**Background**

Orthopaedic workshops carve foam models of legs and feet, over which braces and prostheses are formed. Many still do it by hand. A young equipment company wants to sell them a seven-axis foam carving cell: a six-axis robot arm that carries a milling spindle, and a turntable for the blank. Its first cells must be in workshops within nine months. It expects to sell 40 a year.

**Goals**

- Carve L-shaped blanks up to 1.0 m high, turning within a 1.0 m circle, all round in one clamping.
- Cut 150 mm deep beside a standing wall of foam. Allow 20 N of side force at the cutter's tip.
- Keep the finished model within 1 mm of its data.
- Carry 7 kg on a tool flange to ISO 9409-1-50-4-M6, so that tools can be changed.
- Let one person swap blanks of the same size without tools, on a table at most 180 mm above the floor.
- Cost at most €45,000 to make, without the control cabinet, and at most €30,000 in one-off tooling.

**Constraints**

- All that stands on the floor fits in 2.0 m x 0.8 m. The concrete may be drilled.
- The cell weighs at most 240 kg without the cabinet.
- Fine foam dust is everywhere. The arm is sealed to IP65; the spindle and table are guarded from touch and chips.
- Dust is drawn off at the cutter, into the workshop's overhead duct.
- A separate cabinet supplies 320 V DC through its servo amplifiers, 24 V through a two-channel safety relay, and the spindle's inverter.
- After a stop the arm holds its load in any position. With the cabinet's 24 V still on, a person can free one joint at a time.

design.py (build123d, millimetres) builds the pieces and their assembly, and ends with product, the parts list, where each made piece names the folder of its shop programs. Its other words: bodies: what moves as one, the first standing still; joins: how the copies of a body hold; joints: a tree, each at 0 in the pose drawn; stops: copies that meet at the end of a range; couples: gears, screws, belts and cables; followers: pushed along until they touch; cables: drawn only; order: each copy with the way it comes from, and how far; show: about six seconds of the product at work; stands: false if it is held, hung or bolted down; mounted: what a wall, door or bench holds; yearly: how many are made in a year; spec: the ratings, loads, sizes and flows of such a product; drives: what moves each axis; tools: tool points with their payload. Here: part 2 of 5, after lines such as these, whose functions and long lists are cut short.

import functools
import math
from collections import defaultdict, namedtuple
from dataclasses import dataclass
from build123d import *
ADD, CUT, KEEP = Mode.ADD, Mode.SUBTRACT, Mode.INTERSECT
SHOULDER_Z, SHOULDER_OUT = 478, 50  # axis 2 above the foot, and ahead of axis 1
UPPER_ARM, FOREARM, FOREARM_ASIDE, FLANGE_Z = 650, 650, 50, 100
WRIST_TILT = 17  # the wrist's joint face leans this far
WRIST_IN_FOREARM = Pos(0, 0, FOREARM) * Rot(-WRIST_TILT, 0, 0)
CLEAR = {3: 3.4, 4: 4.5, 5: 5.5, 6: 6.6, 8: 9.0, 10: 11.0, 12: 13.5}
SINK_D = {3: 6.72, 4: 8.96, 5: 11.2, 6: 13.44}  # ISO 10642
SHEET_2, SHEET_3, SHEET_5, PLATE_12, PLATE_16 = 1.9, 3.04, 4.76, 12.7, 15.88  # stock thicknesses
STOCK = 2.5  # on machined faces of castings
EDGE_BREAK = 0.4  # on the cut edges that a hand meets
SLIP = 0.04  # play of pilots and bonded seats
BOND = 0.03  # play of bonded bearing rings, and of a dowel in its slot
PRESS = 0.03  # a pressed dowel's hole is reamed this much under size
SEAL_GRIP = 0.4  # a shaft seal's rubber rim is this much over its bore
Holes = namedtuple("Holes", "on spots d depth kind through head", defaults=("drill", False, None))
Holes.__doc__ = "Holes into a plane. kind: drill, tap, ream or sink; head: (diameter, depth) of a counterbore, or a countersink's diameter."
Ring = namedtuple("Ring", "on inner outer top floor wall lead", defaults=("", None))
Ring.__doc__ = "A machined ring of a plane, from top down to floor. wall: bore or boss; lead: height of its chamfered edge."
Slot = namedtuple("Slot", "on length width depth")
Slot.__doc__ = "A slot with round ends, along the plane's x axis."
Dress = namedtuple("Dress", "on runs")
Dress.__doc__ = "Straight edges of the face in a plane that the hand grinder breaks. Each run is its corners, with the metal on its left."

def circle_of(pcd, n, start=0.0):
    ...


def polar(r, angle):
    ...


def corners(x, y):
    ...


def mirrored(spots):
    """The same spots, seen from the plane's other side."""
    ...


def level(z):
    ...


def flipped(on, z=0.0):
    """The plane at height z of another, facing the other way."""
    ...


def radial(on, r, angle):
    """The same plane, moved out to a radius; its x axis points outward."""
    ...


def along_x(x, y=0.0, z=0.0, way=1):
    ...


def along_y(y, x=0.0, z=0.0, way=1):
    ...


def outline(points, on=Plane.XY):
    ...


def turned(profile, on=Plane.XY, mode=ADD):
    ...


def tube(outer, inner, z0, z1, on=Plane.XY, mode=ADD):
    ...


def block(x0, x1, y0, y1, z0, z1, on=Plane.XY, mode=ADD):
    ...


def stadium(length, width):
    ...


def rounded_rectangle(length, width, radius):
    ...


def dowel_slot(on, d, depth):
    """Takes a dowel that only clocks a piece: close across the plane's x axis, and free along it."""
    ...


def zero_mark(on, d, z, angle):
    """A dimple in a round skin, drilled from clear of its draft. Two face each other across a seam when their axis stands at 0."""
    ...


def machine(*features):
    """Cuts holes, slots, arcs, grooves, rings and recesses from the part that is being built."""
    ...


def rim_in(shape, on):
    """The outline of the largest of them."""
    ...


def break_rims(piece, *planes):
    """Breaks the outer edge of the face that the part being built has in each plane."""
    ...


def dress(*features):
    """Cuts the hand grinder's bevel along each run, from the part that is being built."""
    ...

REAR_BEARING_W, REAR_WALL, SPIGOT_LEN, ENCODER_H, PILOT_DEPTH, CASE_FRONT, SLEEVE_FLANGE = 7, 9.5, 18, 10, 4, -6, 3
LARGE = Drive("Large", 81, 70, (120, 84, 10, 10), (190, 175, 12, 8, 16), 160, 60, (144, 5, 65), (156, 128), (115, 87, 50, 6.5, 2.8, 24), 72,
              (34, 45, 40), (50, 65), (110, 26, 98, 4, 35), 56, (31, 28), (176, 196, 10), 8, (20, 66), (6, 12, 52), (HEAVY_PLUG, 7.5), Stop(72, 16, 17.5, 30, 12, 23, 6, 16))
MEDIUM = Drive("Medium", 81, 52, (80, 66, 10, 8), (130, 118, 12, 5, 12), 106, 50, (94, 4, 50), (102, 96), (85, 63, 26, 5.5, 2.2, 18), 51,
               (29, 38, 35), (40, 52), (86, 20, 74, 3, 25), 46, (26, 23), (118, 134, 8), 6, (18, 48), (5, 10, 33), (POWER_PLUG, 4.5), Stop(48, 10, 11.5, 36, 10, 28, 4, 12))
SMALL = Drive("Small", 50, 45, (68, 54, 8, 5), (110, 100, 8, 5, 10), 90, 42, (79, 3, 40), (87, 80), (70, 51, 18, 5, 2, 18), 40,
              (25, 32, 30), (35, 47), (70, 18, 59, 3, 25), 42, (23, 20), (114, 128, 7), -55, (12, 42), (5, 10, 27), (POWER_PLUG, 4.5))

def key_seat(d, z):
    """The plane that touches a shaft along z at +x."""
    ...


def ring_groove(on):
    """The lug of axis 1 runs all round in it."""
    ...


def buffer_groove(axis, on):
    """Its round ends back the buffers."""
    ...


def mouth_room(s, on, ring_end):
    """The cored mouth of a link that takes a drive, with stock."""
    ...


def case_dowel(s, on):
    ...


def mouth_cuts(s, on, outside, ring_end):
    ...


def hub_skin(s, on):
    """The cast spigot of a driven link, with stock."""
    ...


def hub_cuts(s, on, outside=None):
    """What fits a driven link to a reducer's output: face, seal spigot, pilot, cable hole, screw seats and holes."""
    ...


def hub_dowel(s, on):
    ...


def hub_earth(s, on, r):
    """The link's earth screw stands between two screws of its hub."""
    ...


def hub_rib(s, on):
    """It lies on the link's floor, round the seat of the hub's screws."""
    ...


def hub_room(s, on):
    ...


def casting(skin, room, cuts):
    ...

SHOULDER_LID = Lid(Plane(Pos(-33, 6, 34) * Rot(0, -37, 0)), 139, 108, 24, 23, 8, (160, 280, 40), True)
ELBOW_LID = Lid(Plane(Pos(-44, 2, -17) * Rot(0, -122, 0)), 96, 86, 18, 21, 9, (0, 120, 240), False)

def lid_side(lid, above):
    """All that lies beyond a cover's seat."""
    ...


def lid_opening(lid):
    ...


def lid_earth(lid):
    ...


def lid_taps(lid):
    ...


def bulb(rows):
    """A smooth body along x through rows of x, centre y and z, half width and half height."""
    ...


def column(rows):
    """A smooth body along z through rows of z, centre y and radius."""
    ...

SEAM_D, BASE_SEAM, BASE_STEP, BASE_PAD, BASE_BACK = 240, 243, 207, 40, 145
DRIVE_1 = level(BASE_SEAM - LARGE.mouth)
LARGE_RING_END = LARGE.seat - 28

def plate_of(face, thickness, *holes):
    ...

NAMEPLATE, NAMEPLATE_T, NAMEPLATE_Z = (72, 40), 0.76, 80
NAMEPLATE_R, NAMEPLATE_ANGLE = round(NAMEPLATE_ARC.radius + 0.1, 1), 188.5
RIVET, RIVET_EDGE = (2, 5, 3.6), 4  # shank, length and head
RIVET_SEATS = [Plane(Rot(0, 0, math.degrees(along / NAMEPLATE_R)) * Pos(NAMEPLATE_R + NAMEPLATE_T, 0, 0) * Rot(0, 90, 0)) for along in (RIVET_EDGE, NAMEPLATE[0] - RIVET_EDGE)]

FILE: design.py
def make_nameplate():
    with BuildPart() as plate:
        with BuildSketch(Plane.XZ), Locations((NAMEPLATE_R + NAMEPLATE_T / 2, 0)):
            Rectangle(NAMEPLATE_T, NAMEPLATE[1])
        revolve(axis=Axis.Z, revolution_arc=math.degrees(NAMEPLATE[0] / NAMEPLATE_R))
        machine(*(Holes(on, [(0, 0)], RIVET[0] + 0.4, 2, through=True) for on in RIVET_SEATS))
    return plate.part


def make_rivet():
    d, length, head = RIVET
    with BuildPart() as rivet:
        turned([(0, -length), (d - 0.5, -length), (d, 0.8 - length), (d, 0), (head, 0), (0.85 * head, 0.7), (0.45 * head, 1.2), (0, 1.3)])
    return rivet.part


# ---------------------------------------------------------------- shoulder; its origin lies on axis 2
SHOULDER_SEAM, SHOULDER_WALL = 179.5, 14  # the wall of head and neck feeds the cover's rim as the casting freezes
OUTPUT_1 = Plane((0, SHOULDER_OUT, DRIVE_1.origin.Z - SHOULDER_Z))
DRIVE_2 = along_x(SHOULDER_SEAM - LARGE.mouth)
# Head: x, centre y and z, half width and height. Neck: z, centre y, radius. They meet in a crease with no blend
SHOULDER_HEAD = [(-151, 10, -47, 15, 10), (-146, 10, -37, 40, 27), (-130, 9, -16, 75, 57), (-89, 6, -1, 108, 97), (-45, 2, 0, 122, 119), (0, 0, 0, 126, 126), (30, 0, 0, 125.5, 125.5), (60, 0, 0, 124.6, 124.6), (88, 0, 0, 123.5, 123.5)]
SHOULDER_HOLLOW = [(-128, 9, -24, 45, 30), (-112, 8, -10, 76, 61), (-80, 5, -1, 97, 88), (-45, 2, 0, 107, 104), (0, 0, 0, 112, 111), (45, 0, 0, 111, 110), (100, 0, 0, 108, 107)]
SHOULDER_NECK = [(-190, 50, 120), (-140, 50, 120), (-90, 50, 120), (-45, 44, 117), (0, 29, 106), (45, 12, 80)]
SHOULDER_FOOT_CUTS = hub_cuts(LARGE, OUTPUT_1, SEAM_D)
SHOULDER_MOUTH_CUTS = mouth_cuts(LARGE, DRIVE_2, SEAM_D + 2, LARGE_RING_END)
SHOULDER_SEAMS = (flipped(OUTPUT_1, LARGE.mouth + 1), along_x(SHOULDER_SEAM))  # its faces at axes 1 and 2
SHOULDER_STOP_CUTS = [ring_groove(OUTPUT_1), buffer_groove(1, OUTPUT_1), hub_dowel(LARGE, OUTPUT_1)]
SHOULDER_MARKS = [zero_mark(OUTPUT_1, SEAM_D, LARGE.mouth + 6, 90), zero_mark(DRIVE_2, SEAM_D, LARGE.mouth - 5, -45)]
DRIVER_NOTCH, NOTCHED_SCREWS = 15, (0, 36, 72, 108)  # the rim under the cover is notched over these screws of axis 1, for a straight driver


def driver_notches():
    on = Plane((0, SHOULDER_OUT, 0))
    with BuildPart() as notches:
        for angle in NOTCHED_SCREWS:
            extrude(radial(on, LARGE.output[1] / 2 - 10, angle) * stadium(DRIVER_NOTCH + 20, DRIVER_NOTCH), 130, dir=(0, 0, 1))
        add(lid_side(SHOULDER_LID, STOCK + 0.5), mode=CUT)
    return notches.part


@functools.cache
def shoulder_skin():
    bottom = OUTPUT_1.origin.Z + LARGE.mouth + 1 - STOCK
    with BuildPart() as skin:
        add(bulb(SHOULDER_HEAD))
        turned([(0, 86), (SEAM_D + 6, 86), (SEAM_D + 5.8, 90), (SEAM_D + 3.2, 95), (SEAM_D, SHOULDER_SEAM + STOCK), (0, SHOULDER_SEAM + STOCK)], along_x(0))
        add(column([(bottom, *SHOULDER_NECK[0][1:])] + SHOULDER_NECK))
        add(hub_skin(LARGE, OUTPUT_1))
    return skin.part


@functools.cache
def shoulder_room():
    floor, ring = OUTPUT_1.origin.Z + LARGE.hub[0] + STOCK, DRIVE_2.origin.X + LARGE_RING_END
    with BuildPart() as room:
        add(bulb(SHOULDER_HOLLOW))
        turned([(0, 98), (212, 98), (196, ring), (0, ring)], along_x(0))
        add(column([(z, y, r - SHOULDER_WALL) for z, y, r in SHOULDER_NECK[:-2]] + [(0, 27, 90), (35, 12, 70)]))
        turned([(0, floor), (194, floor), (210, floor + 9), (210, -186), (0, -186)], Plane((0, SHOULDER_OUT, 0)))
        add([lid_side(SHOULDER_LID, -17), hub_rib(LARGE, OUTPUT_1)], mode=CUT)
        add([lid_opening(SHOULDER_LID), driver_notches(), mouth_room(LARGE, DRIVE_2, LARGE_RING_END), hub_room(LARGE, OUTPUT_1)])
    return room.part


def make_shoulder():
    with BuildPart() as shoulder:
        add(casting(shoulder_skin(), shoulder_room(), SHOULDER_FOOT_CUTS + SHOULDER_STOP_CUTS + SHOULDER_MOUTH_CUTS + SHOULDER_MARKS))
        add(lid_side(SHOULDER_LID, 0), mode=CUT)
        machine(lid_taps(SHOULDER_LID), lid_earth(SHOULDER_LID))
        break_rims(shoulder, *SHOULDER_SEAMS, SHOULDER_LID.on)
    return shoulder.part


# ---------------------------------------------------------------- upper arm; x along axis 2, z toward the elbow
ELBOW_SEAM, ELBOW_BARREL = 105.5, 146  # from the forearm's axis; diameter
DRIVE_3 = along_x(ELBOW_SEAM - MEDIUM.mouth)
OUTPUT_3 = along_x(DRIVE_3.origin.X + FOREARM_ASIDE, z=UPPER_ARM)
ARM_R, ARM_PARTING, ARM_OUTSIDE = (112, 73), 214, 268  # half widths at the two axes; the outer side
ARM_FACETS = [(183, 29), (ARM_PARTING, 0), (238, 0.8), (265, 28)]  # x, and how far the outline lies in
ARM_HOLLOW = [(194, 34), (219, 11), (233, 12), (254, 36)]
ARM_RAMP, ARM_HOLLOW_RAMP = [(273, 450), (234 + STOCK, 570)], [(259, 456), (220, 583)]  # x and z: the outer side falls toward the elbow
ARM_FLAT, ARM_FLAT_TURN, ARM_FLAT_WALL = [(156, 74.5), (205, 54), (240, 53)], 32, 8.5  # x and radius: the slanted flat beside the lamp
ArmCap = namedtuple("ArmCap", "x z face opening d pcd ring")
ARM_CAPS = {"Large": ArmCap(ARM_OUTSIDE, 0, 198, 130, 170, 152, 124), "Small": ArmCap(ARM_RAMP[1][0] - STOCK, UPPER_ARM, 158, 82, 112, 94, 76)}  # over the screws of axes 2 and 3
ARM_CAP_T, ARM_CAP_SPIGOT, ARM_RING_CORD = 9, 8, 3
PRY_GROOVE = (2.5, 2)  # under each cap's rim: depth and height
ARM_DRUM_FOOT, ARM_DRUM_FLARE, LAMP_X, LAMP_TURN = ELBOW_SEAM + FOREARM_ASIDE + 1 - STOCK, 2, 186, 14
LAMP_FLAT = (72, 30)  # the lamp and its seal sit on a milled flat: its radius and width
LAMP_ON = Plane(Pos(LAMP_X, 0, UPPER_ARM) * Rot(LAMP_TURN, 0, 0) * Pos(0, 0, LAMP_FLAT[0]))
HOSE_D, HOSE_X, HOSE_OFF, HOSE_CLAMP_Z = 86, 228, 56, (60, 490)
ARM_TAPER = math.asin((ARM_R[0] - ARM_R[1]) / UPPER_ARM)


def arm_flank(z):
    """The plane of the upper arm's upper flank under the hose, at z."""
    draft = ARM_FACETS[2][1] / (ARM_FACETS[2][0] - ARM_PARTING)
    out = Vector(0, math.cos(ARM_TAPER), math.sin(ARM_TAPER))
    along = Vector(0, -out.Z, out.Y)
    return Plane(Vector(HOSE_X, 0, 0) + out * (ARM_R[0] - draft * (HOSE_X - ARM_PARTING)) + along * z, along, (out + Vector(draft, 0, 0)).normalized())


def arm_cap_cuts(cap):
    on = along_x(cap.x, z=cap.z)
    return [Ring(on, cap.opening - 10, cap.face, STOCK, 0), Ring(on, cap.opening - 10, cap.opening, 0, -22, "bore", 0), Holes(on, circle_of(cap.pcd, 4, 45), 5, 10, "tap")]


ARM_HUB_CUTS = [hub_cuts(LARGE, DRIVE_2, SEAM_D), hub_cuts(MEDIUM, OUTPUT_3, ELBOW_BARREL + 2)]
ARM_GROOVES, ARM_DOWELS = [buffer_groove(2, DRIVE_2), buffer_groove(3, OUTPUT_3)], [hub_dowel(LARGE, DRIVE_2), hub_dowel(MEDIUM, OUTPUT_3)]
ARM_SEAMS = (flipped(DRIVE_2, LARGE.mouth + 1), flipped(OUTPUT_3, MEDIUM.mouth + 1))  # its faces at axes 2 and 3
ARM_SPOT_FACE = arm_cap_cuts(ARM_CAPS["Small"])[0]._replace(wall="bore", lead=STOCK)
ARM_EARTH = hub_earth(LARGE, DRIVE_2, 46.5)
ARM_SIDE_HOLES = [Holes(LAMP_ON, [(0, 0)], 12, 12, "tap", True), *(Holes(arm_flank(z), [(0, 0)], 8, 13, "tap", True) for z in HOSE_CLAMP_Z),
                  zero_mark(DRIVE_2, SEAM_D - 4, LARGE.mouth + 6, -45), zero_mark(OUTPUT_3, ELBOW_BARREL, MEDIUM.mouth + 6, 135)]


def arm_outline(x, inset):
    s, c, (big, small) = math.sin(ARM_TAPER), math.cos(ARM_TAPER), (r - inset for r in ARM_R)
    a, b, d, e = (x, big * c, big * s), (x, small * c, UPPER_ARM + small * s), (x, -small * c, UPPER_ARM + small * s), (x, -big * c, big * s)
    return Face(Wire([Edge.make_line(a, b), Edge.make_three_point_arc(b, (x, 0, UPPER_ARM + small), d), Edge.make_line(d, e), Edge.make_three_point_arc(e, (x, 0, -big), a)]))


def beyond_ramp(ramp):
    (_, start), (low, _) = ramp
    return Solid.extrude(outline([*ramp, (low, 800), (300, 800), (300, start)], Plane.XZ.offset(-150)), (0, -300, 0))


def beyond_flat(inset=0.0):
    on = Plane(Pos(0, 0, UPPER_ARM) * Rot(90 - ARM_FLAT_TURN, 0, 0)).offset(-80)
    return Solid.extrude(outline([(x, r - inset) for x, r in ARM_FLAT] + [(ARM_FLAT[-1][0], 100), (ARM_FLAT[0][0], 100)], on), on.z_dir * 160)


@functools.cache
def upper_arm_skin():
    near, far, outside = SHOULDER_SEAM + 1 - STOCK, ARM_DRUM_FOOT, ARM_OUTSIDE + STOCK
    with BuildPart() as skin:
        loft([arm_outline(*row) for row in ARM_FACETS], ruled=True)
        turned([(0, near), (SEAM_D - 4, near), (SEAM_D - 2.4, ARM_PARTING), (SEAM_D - 4, 240), (178, outside), (0, outside)], along_x(0))
        turned([(0, far), (ELBOW_BARREL, far), (ELBOW_BARREL + 2 * ARM_DRUM_FLARE, ARM_PARTING), (ELBOW_BARREL + 2.4, 240), (0, 240)], along_x(0, z=UPPER_ARM))
        add(beyond_ramp(ARM_RAMP), mode=CUT)
        add([hub_skin(LARGE, DRIVE_2), hub_skin(MEDIUM, OUTPUT_3)])
    return skin.part


@functools.cache
def upper_arm_room():
    near, far = DRIVE_2.origin.X + LARGE.hub[0] + STOCK, OUTPUT_3.origin.X + MEDIUM.hub[0] + STOCK
    with BuildPart() as room:
        loft([arm_outline(*row) for row in ARM_HOLLOW], ruled=True)
        turned([(0, near - 0.5), (196, near - 0.5), (212, near + 8), (212, 235), (172, 252), (0, 252)], along_x(0))
        turned([(0, far), (112, far), (126, far + 7), (126, 225), (0, 225)], along_x(0, z=UPPER_ARM))
        add([beyond_ramp(ARM_HOLLOW_RAMP), beyond_flat(ARM_FLAT_WALL), hub_rib(LARGE, DRIVE_2), hub_rib(MEDIUM, OUTPUT_3)], mode=CUT)
        add([hub_room(LARGE, DRIVE_2), hub_room(MEDIUM, OUTPUT_3)])
        for cap in ARM_CAPS.values():
            tube(cap.opening - 5, 0, cap.x - 24, cap.x + 6, along_x(0, z=cap.z))
    return room.part


def arm_tip_edges(arm):
    """Where the small cap's seat stands free; toward the shoulder it is sunk into the arm."""
    return [edge for edge in rim_in(arm, ARM_SPOT_FACE.on).edges() if edge.center().Z > UPPER_ARM]


def make_upper_arm():
    cuts, half = [*ARM_HUB_CUTS, ARM_GROOVES, ARM_DOWELS, *map(arm_cap_cuts, ARM_CAPS.values()), ARM_SIDE_HOLES], LAMP_FLAT[1] / 2
    with BuildPart() as arm:
        add(casting(upper_arm_skin() - beyond_flat(), upper_arm_room(), [cut for several in cuts for cut in several]))
        block(-half, half, -2 * half, 2 * half, 0, 5, LAMP_ON, CUT)
        machine(ARM_EARTH)
        break_rims(arm, *ARM_SEAMS)
        chamfer(arm_tip_edges(arm), EDGE_BREAK)
        machine(ARM_SPOT_FACE)
    return arm.part


def arm_cap_profile(cap):
    """From the crown down: rim, pry groove, seat at z = 0, and the spigot with its O-ring groove."""
    spigot, groove, seat = cap.opening - 0.1, cap.ring + 1.2, cap.d - 2 * PRY_GROOVE[0]
    near, far = (way * (ARM_RING_CORD / 2 + 0.3) - ARM_CAP_SPIGOT / 2 for way in (1, -1))
    return [(cap.d - ARM_CAP_T * 0.6, ARM_CAP_T), (cap.d, ARM_CAP_T * 0.7), (cap.d, PRY_GROOVE[1]), (seat, PRY_GROOVE[1]), (seat, 0),
            (spigot, 0), (spigot, near), (groove, near), (groove, far), (spigot, far), (spigot, 0.7 - ARM_CAP_SPIGOT), (spigot - 1.4, -ARM_CAP_SPIGOT)]


def arm_cap_holes(cap):
    return Holes(level(ARM_CAP_T), circle_of(cap.pcd, 4, 45), CLEAR[5], ARM_CAP_T, through=True, head=(9.5, 5.3))


def make_arm_cap(cap):
    with BuildPart() as part:
        turned([(0, ARM_CAP_T), *arm_cap_profile(cap), (0, -ARM_CAP_SPIGOT)])
        machine(arm_cap_holes(cap))
    return part.part


def o_ring(bore, cord):
    with BuildPart() as ring:
        Torus((bore + cord) / 2, cord / 2)
    return ring.part


def make_lamp_socket():
    with BuildPart() as socket:
        turned([(0, -12), (12, -12), (12, 0), (28, 0), (28, 2), (25, 7), (0, 7)])
    return socket.part


def make_lamp_lens():
    with BuildPart() as lens:
        turned([(0, 7), (24, 7), (21.5, 29), (0, 29)])
        fillet(lens.edges().sort_by(Axis.Z)[-1], 9)
    return lens.part


# ---------------------------------------------------------------- elbow; x along axis 3, z along the forearm
NECK_D, NECK_SEAM, SNOUT_END = 138, 152, 186
DRIVE_4 = level(SNOUT_END - SMALL.seat)
CASE_4 = radial(DRIVE_4, 0, -90)  # its post lies toward the cover
MEDIUM_RING_END = MEDIUM.seat - 18.5
# Head: x, centre y and z, half width and height. It meets neck and barrel in a crease with no blend
ELBOW_HEAD = [(-110, 0, -13, 79, 79), (-75, 0, -14, 86, 86), (-38, 0, -14, 89.3, 89.3), (0, 0, -14, 90.5, 90.5), (30, 0, -12, 86.5, 86.5), (54, 0, -3, 70, 70)]
ELBOW_HOLLOW = [(-100, 0, -13, 72, 72), (-75, 0, -14, 79, 79), (-40, 0, -14.5, 82, 82), (-5, 0, -14, 82.5, 82.5), (16, 0, -13, 81, 81), (31, 0, -10, 76, 76), (43, 0, -4, 67, 67)]
ELBOW_MOUTH_CUTS = mouth_cuts(MEDIUM, DRIVE_3, ELBOW_BARREL + 2, MEDIUM_RING_END)
ELBOW_SNOUT_CUTS = [Ring(Plane.XY, SMALL.pilot - 10, SMALL.seal[0] + 14, SNOUT_END + STOCK, SNOUT_END),
                    Ring(Plane.XY, SMALL.seal[0], NECK_D + 8, SNOUT_END, NECK_SEAM, "boss", SNOUT_END),
                    Ring(Plane.XY, SMALL.pilot - 10, SMALL.pilot + SLIP, SNOUT_END, NECK_SEAM - 12, "bore", SNOUT_END),
                    Holes(level(SNOUT_END), SMALL.flange_spots, SMALL.flange[3], 12, "tap"), case_dowel(SMALL, CASE_4)]
NECK_FLANK = [(NECK_D / 2, 131), (74, 80), (82, 12)]  # radius and z along an arc
NECK_ARC, TEST_PORT_TURN = Edge.make_three_point_arc(*((r, 0, z) for r, z in NECK_FLANK)), -123
TEST_PORT_ON = Plane(Rot(0, 0, TEST_PORT_TURN) * Plane(NECK_ARC @ 0.5, z_dir=(NECK_ARC % 0.5).cross(Vector(0, 1, 0))).offset(0.03).location)
TEST_PORT = Holes(TEST_PORT_ON, [(0, 0)], 5, 21, "tap", True)  # a screw shuts it after the arm's leak test
ELBOW_SEAMS = (along_x(ELBOW_SEAM), level(NECK_SEAM))  # its faces at axes 3 and 4
ELBOW_MARKS = [zero_mark(DRIVE_3, ELBOW_BARREL, MEDIUM.mouth - 5, 135), zero_mark(Plane.XY, NECK_D, NECK_SEAM - 5, 0)]


@functools.cache
def elbow_skin():
    with BuildPart() as skin:
        add(bulb(ELBOW_HEAD))
        turned([(0, 30), (ELBOW_BARREL + 3, 30), (ELBOW_BARREL, ELBOW_SEAM + STOCK), (0, ELBOW_SEAM + STOCK)], along_x(0))
        with BuildPart() as neck:
            with BuildSketch(Plane.XZ):
                with BuildLine():
                    Polyline(NECK_FLANK[-1], (0, NECK_FLANK[-1][1]), (0, SNOUT_END + STOCK), (SMALL.seal[0] / 2 + STOCK, SNOUT_END + STOCK), (SMALL.seal[0] / 2 + STOCK, NECK_SEAM + STOCK + 1), (NECK_D / 2, NECK_SEAM + STOCK), NECK_FLANK[0])
                    ThreePointArc(*NECK_FLANK)
                make_face()
            revolve(axis=Axis.Z)
    return skin.part


@functools.cache
def elbow_room():
    ring = DRIVE_3.origin.X + MEDIUM_RING_END
    with BuildPart() as room:
        add(bulb(ELBOW_HOLLOW))
        turned([(0, 40), (126, 40), (124, ring - 5), (114, ring), (0, ring)], along_x(0))
        turned([(0, 30), (112, 30), (112, 70), (122, 85), (121, 132), (SMALL.pilot - 5, NECK_SEAM - 6), (SMALL.pilot - 5, SNOUT_END + 6), (0, SNOUT_END + 6)])
        add(lid_side(ELBOW_LID, -16), mode=CUT)
        add([lid_opening(ELBOW_LID), mouth_room(MEDIUM, DRIVE_3, MEDIUM_RING_END)])
    return room.part


def make_elbow():
    with BuildPart() as elbow:
        add(casting(elbow_skin(), elbow_room(), ELBOW_MOUTH_CUTS + ELBOW_SNOUT_CUTS + ELBOW_MARKS))
        add(lid_side(ELBOW_LID, 0), mode=CUT)
        machine(lid_taps(ELBOW_LID), lid_earth(ELBOW_LID), TEST_PORT)
        break_rims(elbow, *ELBOW_SEAMS, ELBOW_LID.on)
    return elbow.part


# ---------------------------------------------------------------- forearm; x along axis 5, z from the elbow
WRIST_HALF, WRIST_FACE = 68, -88  # half the wrist's width; its joint with the forearm, from the wrist centre
WRIST_PLANE = Plane(WRIST_IN_FOREARM).offset(WRIST_FACE)
LUG_SCREWS, CHEEK_SCREWS, WRIST_DOWELS, LUG_T = [(-56, -19.5), (56, -19.5)], [(-58, 78), (58, 78)], [(44, -21), (44, 78)], 10
LUG_RELIEF, LUG_RELIEF_X, LUG_RELIEF_LEN, LUG_RELIEF_R = (-50, -12), 50.5, 44, 3.2  # it opens the seat of a lug's screw, with an end mill's corners
LUG_EDGE = (-2.5, 16.5)  # the stretch of a relief's outer edge that is broken, from its middle
PANEL_RIBS, PANEL_RIB_D = [(38, 440), (49, 505)], 13
FOREARM_TUBE = [(NECK_D, NECK_SEAM + 1 - STOCK), (135, 278), (129, 372), (122, 463), (113, 590)]  # diameter, z
# The raised panels over the motor of axis 5: x, then their outline in y and z.
FOREARM_PANEL = [(0, [(-55, 592), (-52, 404), (-6, 388), (38, 398), (64, 570)]), (57, [(-53.5, 592), (-50.5, 406), (-6, 390), (36.5, 400), (62.5, 570)]),
                 (WRIST_HALF, [(-48, 592), (-44, 448), (-6, 411), (32, 432), (57, 570)])]
MOTOR_ROOM = [(-34, 580), (-43, 497), (-40, 436), (3.5, 425), (47.5, 570)]  # its mouth lets a straight driver reach all screws of axis 4
MOTOR_ROOM_X = 63
SOCKET_ON, AIR_PORTS = along_y(64, z=408), [(0, -36), (0, -54)]
FOREARM_ROOT, SEAM_STEP = flipped(DRIVE_4), (NECK_D - 3, 2.5)  # a step at the root doubles the seam's line: its diameter and length
STEP_LEDGE, STEP_BREAK = FOREARM_ROOT.offset(54 - SEAM_STEP[1]), 60  # a cone of this angle breaks both edges of the step
FOREARM_ROOT_CUTS = [Ring(FOREARM_ROOT, 104, NECK_D + 8, 54 + STOCK, 54), Ring(FOREARM_ROOT, 104, SMALL.seal[1], 54, 54 - SMALL.seal[2] - 0.5, "bore", 54),
                     Ring(FOREARM_ROOT, SEAM_STEP[0], NECK_D + 8, 54, 54 - SEAM_STEP[1], "boss"),
                     Ring(FOREARM_ROOT, 104, SMALL.seal[0] + 3, 54 - SMALL.seal[2] - 0.5, PILOT_DEPTH + STOCK, "bore"),
                     Ring(FOREARM_ROOT, SMALL.hub[1] - 10, SMALL.seal[0] + 3, PILOT_DEPTH + STOCK, PILOT_DEPTH, "bore"), *hub_cuts(SMALL, DRIVE_4)]
FOREARM_END_HOLES = [Holes(WRIST_PLANE, LUG_SCREWS, CLEAR[5], LUG_T + 1, through=True), Holes(WRIST_PLANE, CHEEK_SCREWS, 5, 12, "tap"), Holes(WRIST_PLANE, WRIST_DOWELS[:1], 5, 6, "ream")]
FOREARM_SLOT = dowel_slot(Plane(WRIST_PLANE.from_local_coords((*WRIST_DOWELS[1], 0)), WRIST_PLANE.y_dir, WRIST_PLANE.z_dir), 5, 6)
FOREARM_SIDE_HOLES = [Holes(SOCKET_ON, [(0, 0)], 20, 16, "tap", True), Holes(SOCKET_ON, AIR_PORTS, 6, 16, "tap", True), zero_mark(Plane.XY, NECK_D, NECK_SEAM + 6, 0)]
FOREARM_DOWEL, FOREARM_EARTH = hub_dowel(SMALL, DRIVE_4), hub_earth(SMALL, DRIVE_4, SMALL.output[1] / 2)._replace(depth=SMALL.hub[0], through=True)


def wrist_side(above):
    return Solid.make_box(300, 300, 100, Plane(WRIST_PLANE.from_local_coords((-150, -150, above)), WRIST_PLANE.x_dir, WRIST_PLANE.z_dir))


def panel_outline(x, points):
    a, b, crown, c, d = [(x, y, z) for y, z in points]
    return Face(Wire([Edge.make_line(a, b), Edge.make_three_point_arc(b, crown, c), Edge.make_line(c, d), Edge.make_line(d, a)]))


@functools.cache
def forearm_skin():
    with BuildPart() as skin:
        with BuildSketch(Plane.XZ):
            with BuildLine():
                flank = [(d / 2, z) for d, z in FOREARM_TUBE]
                Spline(*flank)
                Polyline(flank[-1], (0, flank[-1][1]), (0, flank[0][1]), flank[0])
            make_face()
        revolve(axis=Axis.Z)
        loft([panel_outline(-x, p) for x, p in FOREARM_PANEL[:0:-1]] + [panel_outline(x, p) for x, p in FOREARM_PANEL], ruled=True)
        for y, z in PANEL_RIBS:
            half = [(0, WRIST_HALF - 3), (PANEL_RIB_D - 6, WRIST_HALF - 3), (PANEL_RIB_D, WRIST_HALF - 8)]
            turned(half + [(PANEL_RIB_D + 2.4, 0)] + [(d, -x) for d, x in half[::-1]], along_x(0, y, z))
        pad = Plane(SOCKET_ON.from_local_coords((0, -24, 0)), SOCKET_ON.y_dir, SOCKET_ON.z_dir)
        loft([pad.offset(-12) * stadium(90, 42), pad * stadium(80, 32)], ruled=True)
    return skin.part


@functools.cache
def forearm_room():
    floor = DRIVE_4.origin.Z
    with BuildPart() as room:
        turned([(0, NECK_SEAM - 6), (SMALL.seal[0] - 2, NECK_SEAM - 6), (SMALL.seal[0] - 2, floor - PILOT_DEPTH - STOCK), (0, floor - PILOT_DEPTH - STOCK)])
        add(hub_room(SMALL, DRIVE_4))
        top = floor + SMALL.hub[0] + STOCK
        turned([(0, top), (110, top), (123, top + 7), (121.5, 278), (115.5, 372), (108.5, 463), (104, 505), (100, 540), (60, 560), (0, 560)])
        extrude(outline(MOTOR_ROOM, along_x(-MOTOR_ROOM_X)), 2 * MOTOR_ROOM_X, dir=(1, 0, 0))
    return room.part


def lug_relief(way):
    """The plane at the floor of one relief, centred on it, and its size."""
    y0, y1 = LUG_RELIEF
    middle = WRIST_PLANE.from_local_coords((way * LUG_RELIEF_X, (y0 + y1) / 2, -LUG_T - LUG_RELIEF_LEN / 2))
    return Plane(middle, WRIST_PLANE.y_dir, (way, 0, 0)), (y1 - y0, LUG_RELIEF_LEN)

def lug_edge(way):
    """Where a relief's floor runs out of the panel's flank, as far as the chamfer mill comes beside its walls."""
    (_, middle), (x, side), floor = *FOREARM_PANEL[:2], lug_relief(way)[0]
    ends = [floor.to_local_coords(Vector(0, *a) + (Vector(way * x, *b) - Vector(0, *a)) * LUG_RELIEF_X / x) for a, b in zip(middle[:2], side)]
    at = lambda y: (ends[0].X + (ends[1].X - ends[0].X) * (y - ends[0].Y) / (ends[1].Y - ends[0].Y), y)
    return Dress(floor, [[at(y) for y in sorted((way * y for y in LUG_EDGE), reverse=True)]])


def make_forearm():
    with BuildPart() as forearm:
        add(casting(forearm_skin(), forearm_room(), FOREARM_ROOT_CUTS + FOREARM_SIDE_HOLES))
        add(wrist_side(0), mode=CUT)
        for way in (-1, 1):
            floor, size = lug_relief(way)
            extrude(floor * rounded_rectangle(*size, LUG_RELIEF_R), 20, dir=floor.z_dir, mode=CUT)
            dress(lug_edge(way))
        machine(*FOREARM_END_HOLES, FOREARM_SLOT, FOREARM_DOWEL, FOREARM_EARTH)
        break_rims(forearm, WRIST_PLANE)
        d, flare = NECK_D - 2 * EDGE_BREAK, 2 * math.tan(math.radians(STEP_BREAK / 2))
        turned([(d - 3 * flare, 3), (d + flare, 3), (d + flare, -1)], STEP_LEDGE, CUT)
    return forearm.part


def make_round_socket():
    with BuildPart() as socket:
        turned([(0, -12), (20, -12), (20, 0), (25, 0), (25, 4), (21, 4), (21, 13), (23, 13), (23, 17), (20, 17), (20, 22), (27, 22), (27, 35), (0, 35)])
        with Locations((0, 0, 29)), PolarLocations(14.5, 6):
            Cylinder(3, 14, mode=CUT)
    return socket.part


def make_air_fitting():
    with BuildPart() as fitting:
        turned([(2, -16), (3.2, -16), (3.2, -7), (6, -7), (6, 0), (11, 0), (11, 5), (9, 5), (9, 8), (4, 8), (4, 2), (2, 2)])
    return fitting.part


# ---------------------------------------------------------------- wrist; x along axis 5, z away from the forearm's end face
# Each axis ends in a sealed strain wave reducer, which has no backlash and turns back by hand. A belt drives that of axis 5; the motor of axis 6 rides in the body.
# The housing, the motor plate, the body's cover, the trunnion, the flat reducer's output and the nose reducer's case lie on anaerobic liquid gasket.
CHEEK_R, CHEEK_IN, CHEEK_OUT, CHEEK_STEP, BRIDGE, BRIDGE_R = 61, 33, 66.5, -70, -81.5, 7.5
WRIST_ROOT, WRIST_CORNER, CHEEK_BEVEL = (-31, 88), (76, -16), 2.5  # the bevel runs from the root to the corner
WRIST_CAP_D, WRIST_CAP_SEAT, CHEEK_ROOM, WRIST_CAP_PCD, WRIST_CAP_TURN, WRIST_CAP_RING = 110, 63.5, 91, 98, 23, (88, 1.5)
WRIST_CAP_SCREWS = circle_of(WRIST_CAP_PCD, 2, WRIST_CAP_TURN)
CHEEK_LIP, CHEEK_SEAT, CHEEK_SEALS, CHEEK_BEARING = 34, 39.5, {-1: (60, 70, 5), 1: (70, 80, 5)}, (70, 90, 10)  # the reducer lies at -x, the bearing at +x
PIN = (3, 8)  # the dowels that clock the wrist's parts
# The reducer of axis 5, outward from the wrist's middle: pilot, flange, seat of the flange and its top, boss and its top; output's diameter, face and end.
FLAT_CASE, FLAT_OUTPUT, WAVE_HUB, RATIO_5 = (76, 90, 43, 48, 74, 50.2), (60, 27, 46), 26, 80
FLAT_SCREWS, FLAT_OUTPUT_SCREWS, PULLEY_SCREWS, FLAT_PINS = circle_of(83, 8, 22.5), circle_of(38, 8, 22.5), circle_of(19, 4), (41.5, 24)
# HTD 3M belt, between two equal pulleys.
BELT_PITCH, BELT_W, BELT_C, BELT_TURN, BELT_BACK, BELT_LAND = 3, 6, 132, 15.8, 0.8, 0.38
BELT_TOOTH = [(1.1, 0), (0.88, 0.55), (0.65, 0.94), (0.35, 1.15)]  # half a tooth: along the belt, and depth
PULLEY_TEETH, PULLEY_FOOT, PULLEY_W, PULLEY_FLANGE, PULLEY_HUB, PULLEY_BORE, PULLEY_GROOVE = 40, 50.7, 9.3, (42, 1), (28, 7), 12, (2, 1.84, 1.28)
PULLEY_R, BELT_TEETH = PULLEY_TEETH * BELT_PITCH / 2 / math.pi, PULLEY_TEETH + 2 * BELT_C // BELT_PITCH
# Servo motors: square, length, flange, pilot, shaft, bolt circle, thread, screws.
SERVO_5, SERVO_6, TABLE_SERVO = (60, 97, 6, 50, 11, 70, 5, 4), (40, 118, 5, 30, 8, 46, 4, 2), (80, 150, 8, 70, 19, 90, 5, 4)
MOTOR_5_FACE, MOTOR_5_SHAFT, MOTOR_6_SHAFT, BELT_TAKE_UP, BRACKET_END = 38, 22, 25, 3, -2
MOTOR_5 = along_x(-MOTOR_5_FACE, BELT_C * math.sin(math.radians(BELT_TURN)), -BELT_C * math.cos(math.radians(BELT_TURN)), -1)
MOTOR_5_SCREWS, BRACKET_SCREWS = circle_of(SERVO_5[5], 4, 45), [(x, MOTOR_5.origin.Y + y) for x in (-26, -10) for y in (-20, 20)]
SOCKET_5, SOCKET_6 = along_y(SERVO_5[0] / 2, z=-74), along_x(SERVO_6[0] / 2, z=-50)  # on their motors
WAY_X, WAY_W, GRIP_LEN, GRIP_HOLES = 54.4, 9.8, 10, [(-3, -1.8), (-3, 1.8)]  # the ways through the cheeks, and the grip of axis 6's leads
# Those two leads lie side by side in the cheek, wound like a clock spring from the grip to a drum on the trunnion, and are tied to that.
FLEX_LEAD, FLEX_LEAD_X = 3, (54, 57.2)
DRUM, DRUM_FLANGE, DRUM_GAP, DRUM_TIE_ANGLE, DRUM_TIE = (46, 40, 62), (68, 2.5), (-5, 55), -20, (2.5, 1)  # outside, bore and end; diameter and thickness; angles; the tie's section
MASTER_R, MASTER_Q5 = 63, 60  # a 5 mm pin goes through the cheek into the body when axis 5 stands at this angle


def cheek_plane(way):
    return along_x(0, way=way)


def pin_hole(on, spots):
    return Holes(on, spots, PIN[0] - PRESS, PIN[1] / 2, "ream")


def pin_slot(on, r, angle):
    return dowel_slot(radial(on, r, angle), PIN[0], PIN[1] / 2 + 0.5)


def cheek_cuts(way):
    """From outside: the cap's seat, the room, the seat of reducer or bearing, the seal's seat, its lip, and the holes."""
    on, (shaft, seal, _) = cheek_plane(way), CHEEK_SEALS[way]
    floor = FLAT_CASE[2] if way < 0 else CHEEK_SEAT + CHEEK_BEARING[2]
    if way < 0:
        seat = Ring(on, 0, FLAT_CASE[0] + SLIP, floor, CHEEK_SEAT, "bore", floor)
        holes = [Holes(on.offset(floor), FLAT_SCREWS, 3, 6.5, "tap"), pin_hole(on.offset(floor), [(FLAT_PINS[0], 0)])]
    else:
        seat = Ring(on, 0, CHEEK_BEARING[1] + BOND, floor, CHEEK_SEAT, "bore")
        holes = [Holes(on.offset(CHEEK_OUT), circle_of(2 * MASTER_R, 1, MASTER_Q5 + WRIST_TILT - 90), 5.01, CHEEK_OUT - CHEEK_IN, "ream", True)]
    return [Ring(on, 0, WRIST_CAP_D + 0.4, CHEEK_OUT, WRIST_CAP_SEAT, "bore"), Ring(on, 0, CHEEK_ROOM, WRIST_CAP_SEAT, floor, "bore", WRIST_CAP_SEAT), seat,
            Ring(on, 0, seal, CHEEK_SEAT, CHEEK_LIP, "bore", CHEEK_SEAT), Ring(on, 0, shaft + 3, CHEEK_LIP, CHEEK_IN - 1, "bore"),
            Holes(on.offset(WRIST_CAP_SEAT), [(x, way * y) for x, y in WRIST_CAP_SCREWS], 3, 6, "tap"), *holes]


WRIST_BACK = flipped(Plane.XY, WRIST_FACE)
BELT_WAY, LEAD_WAY = (Slot(Plane((x, y, WRIST_FACE), (0, 1, 0), (0, 0, -1)), length, WAY_W, depth) for x, y, length, depth in ((-WAY_X, 21, 68, 56), (WAY_X, 0, 26, 48)))
WRIST_BACK_CUTS = [BELT_WAY, LEAD_WAY, Holes(WRIST_BACK, mirrored(LUG_SCREWS), 5, 12, "tap"), Holes(WRIST_BACK, mirrored(BRACKET_SCREWS), 4, BRIDGE - WRIST_FACE + 1, "tap", True),
                   Holes(WRIST_BACK, mirrored(WRIST_DOWELS), 5 - PRESS, 5, "ream")]
WRIST_FRONT_HOLES = Holes(Plane.XY, CHEEK_SCREWS, CLEAR[5], -WRIST_FACE, through=True, head=(9.5, -WRIST_FACE - LUG_T))
SCREW_GROOVES = [Slot(Plane((x, y + 10, WRIST_FACE + LUG_T + 35), (0, 0, 1), (0, 1, 0)), 66, 10.5, 10) for x, y in CHEEK_SCREWS]


def cheek_corners():
    """The cheek's outline: its corners, with the two points where it leaves the round end first and last."""
    def touch(point, way):
        turn = math.atan2(point[1], point[0]) + way * math.acos(CHEEK_R / math.hypot(*point))
        return CHEEK_R * math.cos(turn), CHEEK_R * math.sin(turn)
    left = (WRIST_ROOT[0], WRIST_FACE)
    return [touch(left, -1), left, (WRIST_ROOT[1], WRIST_FACE), WRIST_CORNER, touch(WRIST_CORNER, 1)]


def cheek_outline(x):
    points = cheek_corners()
    with BuildSketch() as cheek:
        with BuildLine():
            Polyline(*points)
            ThreePointArc(points[-1], (0, CHEEK_R), points[0])
        make_face()
    return along_x(x) * cheek.face()


def bevel_edge(way):
    """The ends of a cheek's bevelled edge."""
    return [Vector(way * CHEEK_OUT, *point) for point in ((WRIST_ROOT[1], WRIST_FACE), WRIST_CORNER)]


def cheek_bevel(way):
    root, corner = bevel_edge(way)
    along, side = (corner - root).normalized(), Vector(way, 0, 0)
    out, start = Vector(0, along.Z, -along.Y), root - along * 5
    section = [start + out * u + side * v for u, v in ((1, -CHEEK_BEVEL - 1), (1, 3), (-CHEEK_BEVEL - 3, 3))]
    return Solid.extrude(Face(Wire.make_polygon(section)), corner - start + along * 15)


def make_wrist_housing():
    with BuildPart() as housing:
        extrude(cheek_outline(-WRIST_HALF), 2 * WRIST_HALF, dir=(1, 0, 0))
        extrude(Plane((0, -100, BRIDGE + 100), (1, 0, 0), (0, 1, 0)) * rounded_rectangle(2 * CHEEK_IN, 200, BRIDGE_R), 200, dir=(0, 1, 0), mode=CUT)
        for way in (-1, 1):
            block(way * CHEEK_OUT, way * 80, -100, 100, CHEEK_STEP, 100, mode=CUT)
            add(cheek_bevel(way), mode=CUT)
            machine(*cheek_cuts(way))
        machine(*WRIST_BACK_CUTS, WRIST_FRONT_HOLES, *SCREW_GROOVES)
    return housing.part


WRIST_CAP_T, WRIST_CAP_SPIGOT, WRIST_CAP_GROOVE, WRIST_CAP_HOLLOW = 3.5, 4.2, (-0.7, -2.7), 84
WRIST_CAP_PROFILE = [(WRIST_CAP_D - 1, WRIST_CAP_T), (WRIST_CAP_D, WRIST_CAP_T - 0.5), (WRIST_CAP_D, 0), (CHEEK_ROOM - 0.1, 0), (CHEEK_ROOM - 0.1, WRIST_CAP_GROOVE[0]),
                     *((WRIST_CAP_RING[0] + 0.6, z) for z in WRIST_CAP_GROOVE), (CHEEK_ROOM - 0.1, WRIST_CAP_GROOVE[1]), (CHEEK_ROOM - 0.1, 0.5 - WRIST_CAP_SPIGOT), (CHEEK_ROOM - 1.1, -WRIST_CAP_SPIGOT)]
# The holes of its M3 screws are tapped M4. With the cap turned a little, two M4 screws jack it off its seat
WRIST_CAP_HOLES = Holes(level(WRIST_CAP_T), circle_of(WRIST_CAP_PCD, 2), 4, WRIST_CAP_T, "sink", True, SINK_D[3])


def make_wrist_cap():
    with BuildPart() as cap:
        turned([(0, WRIST_CAP_T), *WRIST_CAP_PROFILE, (WRIST_CAP_HOLLOW, -WRIST_CAP_SPIGOT), (WRIST_CAP_HOLLOW, 0), (0, 0)])
        machine(WRIST_CAP_HOLES)
    return cap.part


def make_lip_seal(bore, outer, width):
    with BuildPart() as seal:
        turned([(outer + SEAL_GRIP, 0), (outer + SEAL_GRIP, width), (bore + 1, width), (bore + 1, 3), (bore - SEAL_GRIP, 2), (bore + 2, 1), (bore + 3.5, 1), (bore + 3.5, width - 1.5),
                (outer - 3, width - 1.5), (outer - 3, 0)])
    return seal.part


def make_lead_grip():
    """It lies in the mouth of its way."""
    with BuildPart() as grip:
        extrude(stadium(LEAD_WAY.length + SEAL_GRIP, WAY_W + SEAL_GRIP), GRIP_LEN, dir=(0, 0, -1))
        machine(Holes(Plane.XY, GRIP_HOLES, FLEX_LEAD, GRIP_LEN, through=True))
    return grip.part


FLAT_OUTPUT_TAPS, FLAT_INPUT_TAPS = Holes(flipped(Plane.XY, FLAT_OUTPUT[1]), FLAT_OUTPUT_SCREWS, 4, 9.5, "tap"), Holes(level(PULLEY_FOOT), PULLEY_SCREWS, 3, 7.5, "tap")


def make_flat_reducer_case():
    (pilot, flange, seat, top, boss, end), (output, _, inner) = FLAT_CASE, FLAT_OUTPUT
    with BuildPart() as case:
        turned([(output + 0.2, CHEEK_SEAT + 0.2), (pilot, CHEEK_SEAT + 0.2), (pilot, seat), (flange, seat), (flange, top), (boss, top), (boss, end), (WAVE_HUB + 0.2, end),
                (WAVE_HUB + 0.2, inner + 0.1), (output + 0.2, inner + 0.1)])
        machine(Holes(level(top), FLAT_SCREWS, CLEAR[3], top - seat, through=True), pin_slot(flipped(Plane.XY, seat), FLAT_PINS[0], 0))
    return case.part


def make_flat_reducer_output():
    d, face, end = FLAT_OUTPUT
    with BuildPart() as output:
        turned([(0, face), (d - 2, face), (d, face + 1), (d, end), (WAVE_HUB + 0.2, end), (WAVE_HUB + 0.2, end - 6), (0, end - 6)])
        machine(FLAT_OUTPUT_TAPS, pin_slot(FLAT_OUTPUT_TAPS.on, FLAT_PINS[1], 0))
    return output.part


def make_flat_reducer_input():
    foot = FLAT_OUTPUT[2] - 5.9
    with BuildPart() as hub:
        turned([(0, foot), (WAVE_HUB, foot), (WAVE_HUB, PULLEY_FOOT), (PULLEY_BORE - SLIP, PULLEY_FOOT), (PULLEY_BORE - SLIP, PULLEY_FOOT + 3), (PULLEY_BORE - 1, PULLEY_FOOT + 3.5), (0, PULLEY_FOOT + 3.5)])
        machine(FLAT_INPUT_TAPS)
    return hub.part


PULLEY_HOLES = Holes(level(PULLEY_FOOT + PULLEY_W), PULLEY_SCREWS, CLEAR[3], PULLEY_W, through=True, head=(6, 3.3))
PULLEY_SET_HOLE = Holes(key_seat(PULLEY_HUB[0], PULLEY_FOOT - 2.6), [(0, 0)], 4, 10, "tap", True)


def make_pulley(on_motor):
    """The motor's has two flanges and a hub with a set screw. The reducer's has no flanges, so that it slides into the belt, and is screwed on flat."""
    (flange, thick), (mouth, floor, depth), r = PULLEY_FLANGE, PULLEY_GROOVE, PULLEY_R - BELT_LAND
    with BuildPart() as pulley:
        with BuildSketch(level(PULLEY_FOOT)):
            Circle(r)
            with PolarLocations(r, PULLEY_TEETH):
                Polygon((0.3, mouth / 2), (-depth, floor / 2), (-depth, -floor / 2), (0.3, -mouth / 2), align=None, mode=CUT)
        extrude(amount=PULLEY_W)
        if on_motor:
            for z in (PULLEY_FOOT, PULLEY_FOOT + PULLEY_W - thick):
                tube(flange, 0, z, z + thick)
            tube(PULLEY_HUB[0], 0, PULLEY_FOOT - PULLEY_HUB[1], PULLEY_FOOT)
        tube(SERVO_5[4] if on_motor else PULLEY_BORE, 0, 0, PULLEY_FOOT + PULLEY_W, mode=CUT)
        machine(PULLEY_SET_HOLE if on_motor else PULLEY_HOLES)
    return pulley.part


def belt_point(along, out):
    """The point so far along the pitch line, and so far outside it."""
    laps, along = divmod(along, BELT_C + math.pi * PULLEY_R)
    side, turn, r = (-1) ** laps, max(along - BELT_C, 0) / PULLEY_R, PULLEY_R + out
    return BELT_C / 2 + side * (min(along, BELT_C) - BELT_C / 2 + r * math.sin(turn)), side * r * math.cos(turn)


def make_belt():
    """It runs from the reducer's pulley, at the origin, along x."""
    tooth, on = [(-u, depth) for u, depth in BELT_TOOTH] + BELT_TOOTH[::-1], level(PULLEY_FOOT + (PULLEY_W - BELT_W) / 2)
    with BuildPart() as belt:
        extrude(on * Pos(BELT_C / 2, 0) * stadium(BELT_C + 2 * (PULLEY_R + BELT_BACK), 2 * (PULLEY_R + BELT_BACK)), BELT_W, dir=(0, 0, 1))
        extrude(outline([belt_point(k * BELT_PITCH + u, -BELT_LAND - depth) for k in range(BELT_TEETH) for u, depth in tooth], on), BELT_W, dir=(0, 0, 1), mode=CUT)
    return belt.part


def bracket_slots():
    """About the motor's axis. The motor slides along y in them to tension the belt."""
    with BuildSketch() as slots:
        SlotOverall(SERVO_5[3] + 0.3 + BELT_TAKE_UP, SERVO_5[3] + 0.3, rotation=90)
        with Locations(*MOTOR_5_SCREWS):
            SlotOverall(CLEAR[5] + BELT_TAKE_UP, CLEAR[5], rotation=90)
    return slots.faces()


BRACKET_W, BRACKET_TIP, BRACKET_CORNER = SERVO_5[0], 32, 6  # its tip lies so far beyond the motor's axis


def make_motor_bracket():
    t, back, tip = SHEET_3, -MOTOR_5_FACE - SHEET_3, MOTOR_5.origin.Z - BRACKET_TIP
    with BuildPart() as bracket:
        with BuildSketch(Plane.XZ.offset(-MOTOR_5.origin.Y)) as section:
            Polygon((back, WRIST_FACE), (back, tip), (back + t, tip), (back + t, WRIST_FACE - t), (BRACKET_END, WRIST_FACE - t), (BRACKET_END, WRIST_FACE), align=None)
            for at, radius in (((back, WRIST_FACE), 2 * t), ((back + t, WRIST_FACE - t), t)):
                fillet(section.vertices().sort_by_distance(at)[0], radius)
        extrude(amount=BRACKET_W / 2, both=True)
        fillet(bracket.edges().filter_by(Axis.X).group_by(Axis.Z)[0], BRACKET_CORNER)
        extrude([MOTOR_5 * slot for slot in bracket_slots()], t, dir=MOTOR_5.z_dir, mode=CUT)
        machine(Holes(WRIST_BACK.offset(t), mirrored(BRACKET_SCREWS), CLEAR[4], t, through=True))
    return bracket.part


NUT_PLATE_TAPS = Holes(level(SHEET_5), MOTOR_5_SCREWS, 5, SHEET_5, "tap", True)


def nut_plate_sketch():
    with BuildSketch() as plate:
        RectangleRounded(BRACKET_W, BRACKET_W, BRACKET_CORNER)
        Circle(PULLEY_FLANGE[0] / 2 + 1, mode=CUT)
    return plate.face()


def make_nut_plate():
    return plate_of(nut_plate_sketch(), SHEET_5, NUT_PLATE_TAPS)


BODY_HALF, BODY_W, BODY_FRONT, BODY_KNEE, BODY_TAIL, TAIL_W = 32, 76, 50, -30, -69, 54
MOTOR_WELL, MOTOR_WELL_X = (47.5, 47, 9.6), 2.25  # it runs right through the body
TRUNNION_PILOT, TRUNNION_BORE, TRUNNION_END = 50, 46, CHEEK_SEAT + CHEEK_BEARING[2]
TRUNNION_SCREWS = circle_of(58, 2, 25) + circle_of(58, 2, -25)
PLATE_TOP, PLATE_SPIGOT, PLATE_SCREWS, PLATE_PINS = BODY_FRONT + 8, (40, 2), corners(26.5, 31.5), [(16, 31.5), (-16, -31.5)]
BARREL_REAR, BARREL_COVER, BARREL_COVER_T, BARREL_SCREWS = flipped(Plane.XY, BODY_TAIL), (2 * BODY_HALF - 1, TAIL_W - 1), 1.52, corners(27, 22)
BODY_SIDE_CUTS = {-1: [Ring(cheek_plane(-1), 0, FLAT_OUTPUT[0] + SLIP, BODY_HALF, FLAT_OUTPUT[1], "bore", BODY_HALF), pin_hole(cheek_plane(-1).offset(FLAT_OUTPUT[1]), [(FLAT_PINS[1], 0)])],
                  1: [Ring(cheek_plane(1), 0, TRUNNION_PILOT, BODY_HALF, 16, "bore", BODY_HALF), Holes(along_x(BODY_HALF), TRUNNION_SCREWS, 4, 8.5, "tap"),
                      dowel_slot(radial(along_x(BODY_HALF), MASTER_R, -90), 5, 4)]}
BODY_OUTPUT_HOLES = Holes(along_x(15 - FLAT_OUTPUT[1]), FLAT_OUTPUT_SCREWS, CLEAR[4], 15, through=True, head=(8, 11))  # drilled, and their screws driven, through the other side
BODY_FRONT_HOLES, BODY_REAR_TAPS = [Holes(level(BODY_FRONT), PLATE_SCREWS, 4, 9.5, "tap"), pin_hole(level(BODY_FRONT), PLATE_PINS)], Holes(BARREL_REAR, BARREL_SCREWS, 3, 8, "tap")


def body_outline(x):
    half = [(BODY_W / 2, BODY_FRONT), (BODY_W / 2, BODY_KNEE), (TAIL_W / 2, BODY_TAIL)]
    return outline([(-y, z) for y, z in half] + half[::-1], along_x(x))


def make_wrist_body():
    with BuildPart() as body:
        extrude(body_outline(-BODY_HALF), 2 * BODY_HALF, dir=(1, 0, 0))
        extrude(Pos(MOTOR_WELL_X, 0, BODY_TAIL) * rounded_rectangle(*MOTOR_WELL), BODY_FRONT - BODY_TAIL, mode=CUT)
        machine(*BODY_SIDE_CUTS[-1], *BODY_SIDE_CUTS[1], BODY_OUTPUT_HOLES, *BODY_FRONT_HOLES, BODY_REAR_TAPS)
    return body.part


def barrel_cover_sketch():
    with BuildSketch() as plate:
        RectangleRounded(*BARREL_COVER, 4)
        with Locations(*BARREL_SCREWS):
            Circle(CLEAR[3] / 2, mode=CUT)
    return plate.face()


def make_barrel_cover():
    return plate_of(barrel_cover_sketch(), BARREL_COVER_T)


TRUNNION_OUT = [(TRUNNION_PILOT - 1, BODY_HALF - 4), (TRUNNION_PILOT - SLIP, BODY_HALF - 3.5), (TRUNNION_PILOT - SLIP, BODY_HALF), (CHEEK_BEARING[0] - 2, BODY_HALF),
                (CHEEK_BEARING[0] - BOND, BODY_HALF + 1.5), (CHEEK_BEARING[0] - BOND, TRUNNION_END - 0.5), (CHEEK_BEARING[0] - 1, TRUNNION_END)]
TRUNNION_IN = [(TRUNNION_BORE, BODY_HALF - 4), (TRUNNION_BORE, TRUNNION_END - 1), (TRUNNION_BORE + 2, TRUNNION_END)]
TRUNNION_HOLES = Holes(level(TRUNNION_END), TRUNNION_SCREWS, CLEAR[4], TRUNNION_END - BODY_HALF, through=True, head=(7.5, 4.5))
DRUM_TAPS = Holes(level(TRUNNION_END), circle_of(58, 2, 90), 3, 7, "tap")
DRUM_HOLES = Holes(level(TRUNNION_END + DRUM_FLANGE[1]), DRUM_TAPS.spots, CLEAR[3], DRUM_FLANGE[1], "sink", True, SINK_D[3])
DRUM_TIE_ON, DRUM_TIE_LOOP = Plane(Rot(0, 0, DRUM_TIE_ANGLE)), (DRUM[1] / 2, DRUM[0] / 2 + FLEX_LEAD, FLEX_LEAD_X[0] - FLEX_LEAD / 2, FLEX_LEAD_X[1] + FLEX_LEAD / 2)


def make_trunnion():
    with BuildPart() as trunnion:
        turned(TRUNNION_OUT + TRUNNION_IN[::-1])
        machine(TRUNNION_HOLES, DRUM_TAPS)
    return trunnion.part


def make_lead_drum():
    """The leads come in through a gap in its wall, beyond the tie's two windows."""
    (d, bore, end), (inner, outer, low, high), half = DRUM, DRUM_TIE_LOOP, DRUM_TIE[0] / 2 + 0.4
    face = TRUNNION_END + DRUM_FLANGE[1]
    with BuildPart() as drum:
        turned([(bore, TRUNNION_END), (DRUM_FLANGE[0], TRUNNION_END), (DRUM_FLANGE[0], face), (d, face), (d, end), (bore, end)])
        extrude(outline([(0, 0), *(polar(d, angle) for angle in DRUM_GAP)], level(face)), end - face, dir=(0, 0, 1), mode=CUT)
        block(inner - 2, outer + 2, -half, half, TRUNNION_END, low, DRUM_TIE_ON, CUT)
        block(inner - 2, outer + 2, -half, half, high, high + DRUM_TIE[1] + 0.5, DRUM_TIE_ON, CUT)
        machine(DRUM_HOLES)
    return drum.part


def make_lead_tie():
    """It lies as the drum does."""
    (inner, outer, low, high), (width, thick) = DRUM_TIE_LOOP, DRUM_TIE
    with BuildPart() as tie:
        block(inner - 0.05 - thick, outer + thick, -width / 2, width / 2, low - thick, high + thick, DRUM_TIE_ON)
        block(inner - 0.05, outer, -width, width, low, high, DRUM_TIE_ON, CUT)
        block(inner - 4.5, inner - thick, -width, width, low + 1, high - 1, DRUM_TIE_ON)
    return tie.part


# The reducer of axis 6: its case's diameter and end; its output's diameter, face and bore; the key of its motor's shaft.
NOSE_CASE, NOSE_OUTPUT, RATIO_6, SERVO_KEY = (64, 86), (48, 90, 20), 50, (3, 1.2)
NOSE_SCREWS, NOSE_OUTPUT_SCREWS, NOSE_PINS = circle_of(57, 8, 22.5), circle_of(41, 8, 22.5), (28.5, 20.5)
NOSE_OUTPUT_TAPS = Holes(level(NOSE_OUTPUT[1]), NOSE_OUTPUT_SCREWS, 3, 7.5, "tap")
PLATE_UNDER = flipped(Plane.XY, BODY_FRONT)
PLATE_TOP_CUTS = [Ring(Plane.XY, PLATE_SPIGOT[0] - SLIP, 104, PLATE_TOP + PLATE_SPIGOT[1], PLATE_TOP, "boss", PLATE_TOP + PLATE_SPIGOT[1]), pin_hole(level(PLATE_TOP), [(0, NOSE_PINS[0])]),
                  Holes(level(PLATE_TOP), NOSE_SCREWS, 3, PLATE_TOP - BODY_FRONT, "tap", True), Holes(level(PLATE_TOP), PLATE_SCREWS, CLEAR[4], PLATE_TOP - BODY_FRONT, through=True)]
PLATE_UNDER_CUTS = [Ring(PLATE_UNDER, 0, SERVO_6[3] + SLIP, 0, BODY_FRONT - PLATE_TOP - PLATE_SPIGOT[1] - 0.5, "bore", 0),
                    Holes(PLATE_UNDER, mirrored(circle_of(SERVO_6[5], 2, 135)), 4, PLATE_TOP - BODY_FRONT, "tap", True), Holes(PLATE_UNDER, mirrored(PLATE_PINS[:1]), PIN[0] + 0.02, PIN[1] / 2 + 0.5, "ream"),
                    pin_slot(PLATE_UNDER, math.hypot(*PLATE_PINS[1]), -math.degrees(math.atan2(*PLATE_PINS[1][::-1])))]
PLATE_MARK = zero_mark(Plane.XY, BODY_W, (BODY_FRONT + PLATE_TOP) / 2, -90)


def make_motor_plate():
    with BuildPart() as plate:
        block(-BODY_HALF, BODY_HALF, -BODY_W / 2, BODY_W / 2, BODY_FRONT, PLATE_TOP + PLATE_SPIGOT[1])
        machine(*PLATE_TOP_CUTS, *PLATE_UNDER_CUTS, PLATE_MARK)
    return plate.part


def make_nose_reducer_case():
    (d, end), (pilot, height) = NOSE_CASE, PLATE_SPIGOT
    with BuildPart() as case:
        turned([(pilot, PLATE_TOP), (d, PLATE_TOP), (d, end), (NOSE_OUTPUT[0] + 0.2, end), (NOSE_OUTPUT[0] + 0.2, PLATE_TOP + 10), (WAVE_HUB + 0.2, PLATE_TOP + 10),
                (WAVE_HUB + 0.2, PLATE_TOP + height + 0.3), (pilot, PLATE_TOP + height + 0.3)])
        machine(Holes(level(end), NOSE_SCREWS, CLEAR[3], end - PLATE_TOP, through=True), pin_slot(flipped(Plane.XY, PLATE_TOP), NOSE_PINS[0], -90))
    return case.part


def make_nose_reducer_output():
    (d, face, bore), foot, roof = NOSE_OUTPUT, PLATE_TOP + 10.1, BODY_FRONT + MOTOR_6_SHAFT + 1.1
    with BuildPart() as output:
        turned([(WAVE_HUB + 0.2, foot), (d, foot), (d, face), (bore, face), (bore, face - 3.5), (0, face - 3.5), (0, roof), (WAVE_HUB + 0.2, roof)])
        machine(NOSE_OUTPUT_TAPS, pin_slot(NOSE_OUTPUT_TAPS.on, NOSE_PINS[1], 90))
    return output.part


def make_nose_reducer_input():
    foot, top = PLATE_TOP + PLATE_SPIGOT[1] + 0.3, BODY_FRONT + MOTOR_6_SHAFT + 1
    with BuildPart() as hub:
        tube(WAVE_HUB, SERVO_6[4], foot, top)
        block(0, SERVO_6[4] / 2 + SERVO_KEY[1] + 0.2, -SERVO_KEY[0] / 2, SERVO_KEY[0] / 2, foot, top, mode=CUT)
    return hub.part


# The tool flange is ISO 9409-1-50-4-M6.
FLANGE_D, FLANGE_T, FLANGE_PILOT, FLANGE_SCREWS, FLANGE_DOWEL = 63, FLANGE_Z - NOSE_OUTPUT[1], (31.5, 6), circle_of(50, 4, 45), [(25, 0)]
FLANGE_BACK = flipped(Plane.XY, NOSE_OUTPUT[1])
FLANGE_OUT = [(NOSE_OUTPUT[2] - 1, NOSE_OUTPUT[1] - 3), (NOSE_OUTPUT[2] - SLIP, NOSE_OUTPUT[1] - 2.5), (NOSE_OUTPUT[2] - SLIP, NOSE_OUTPUT[1]), (FLANGE_D - 1, NOSE_OUTPUT[1]),
              (FLANGE_D, NOSE_OUTPUT[1] + 0.5), (FLANGE_D, FLANGE_Z)]
FLANGE_HOLES = [Holes(level(FLANGE_Z), FLANGE_SCREWS, 6, FLANGE_T, "tap", True), Holes(level(FLANGE_Z), FLANGE_DOWEL, 6.01, FLANGE_T, "ream", True),
                Holes(level(FLANGE_Z), NOSE_OUTPUT_SCREWS, CLEAR[3], FLANGE_T, through=True, head=(6, 4))]
FLANGE_PIN, FLANGE_MARK = pin_hole(FLANGE_BACK, [(0, -NOSE_PINS[1])]), zero_mark(Plane.XY, FLANGE_D, NOSE_OUTPUT[1] + 4, -90)


def make_tool_flange():
    with BuildPart() as flange:
        d, depth = FLANGE_PILOT
        turned([(0, FLANGE_OUT[0][1]), *FLANGE_OUT, (d + 1, FLANGE_Z), (d, FLANGE_Z - 0.5), (d, FLANGE_Z - depth), (0, FLANGE_Z - depth)])
        machine(*FLANGE_HOLES, FLANGE_PIN, FLANGE_MARK)
    return flange.part
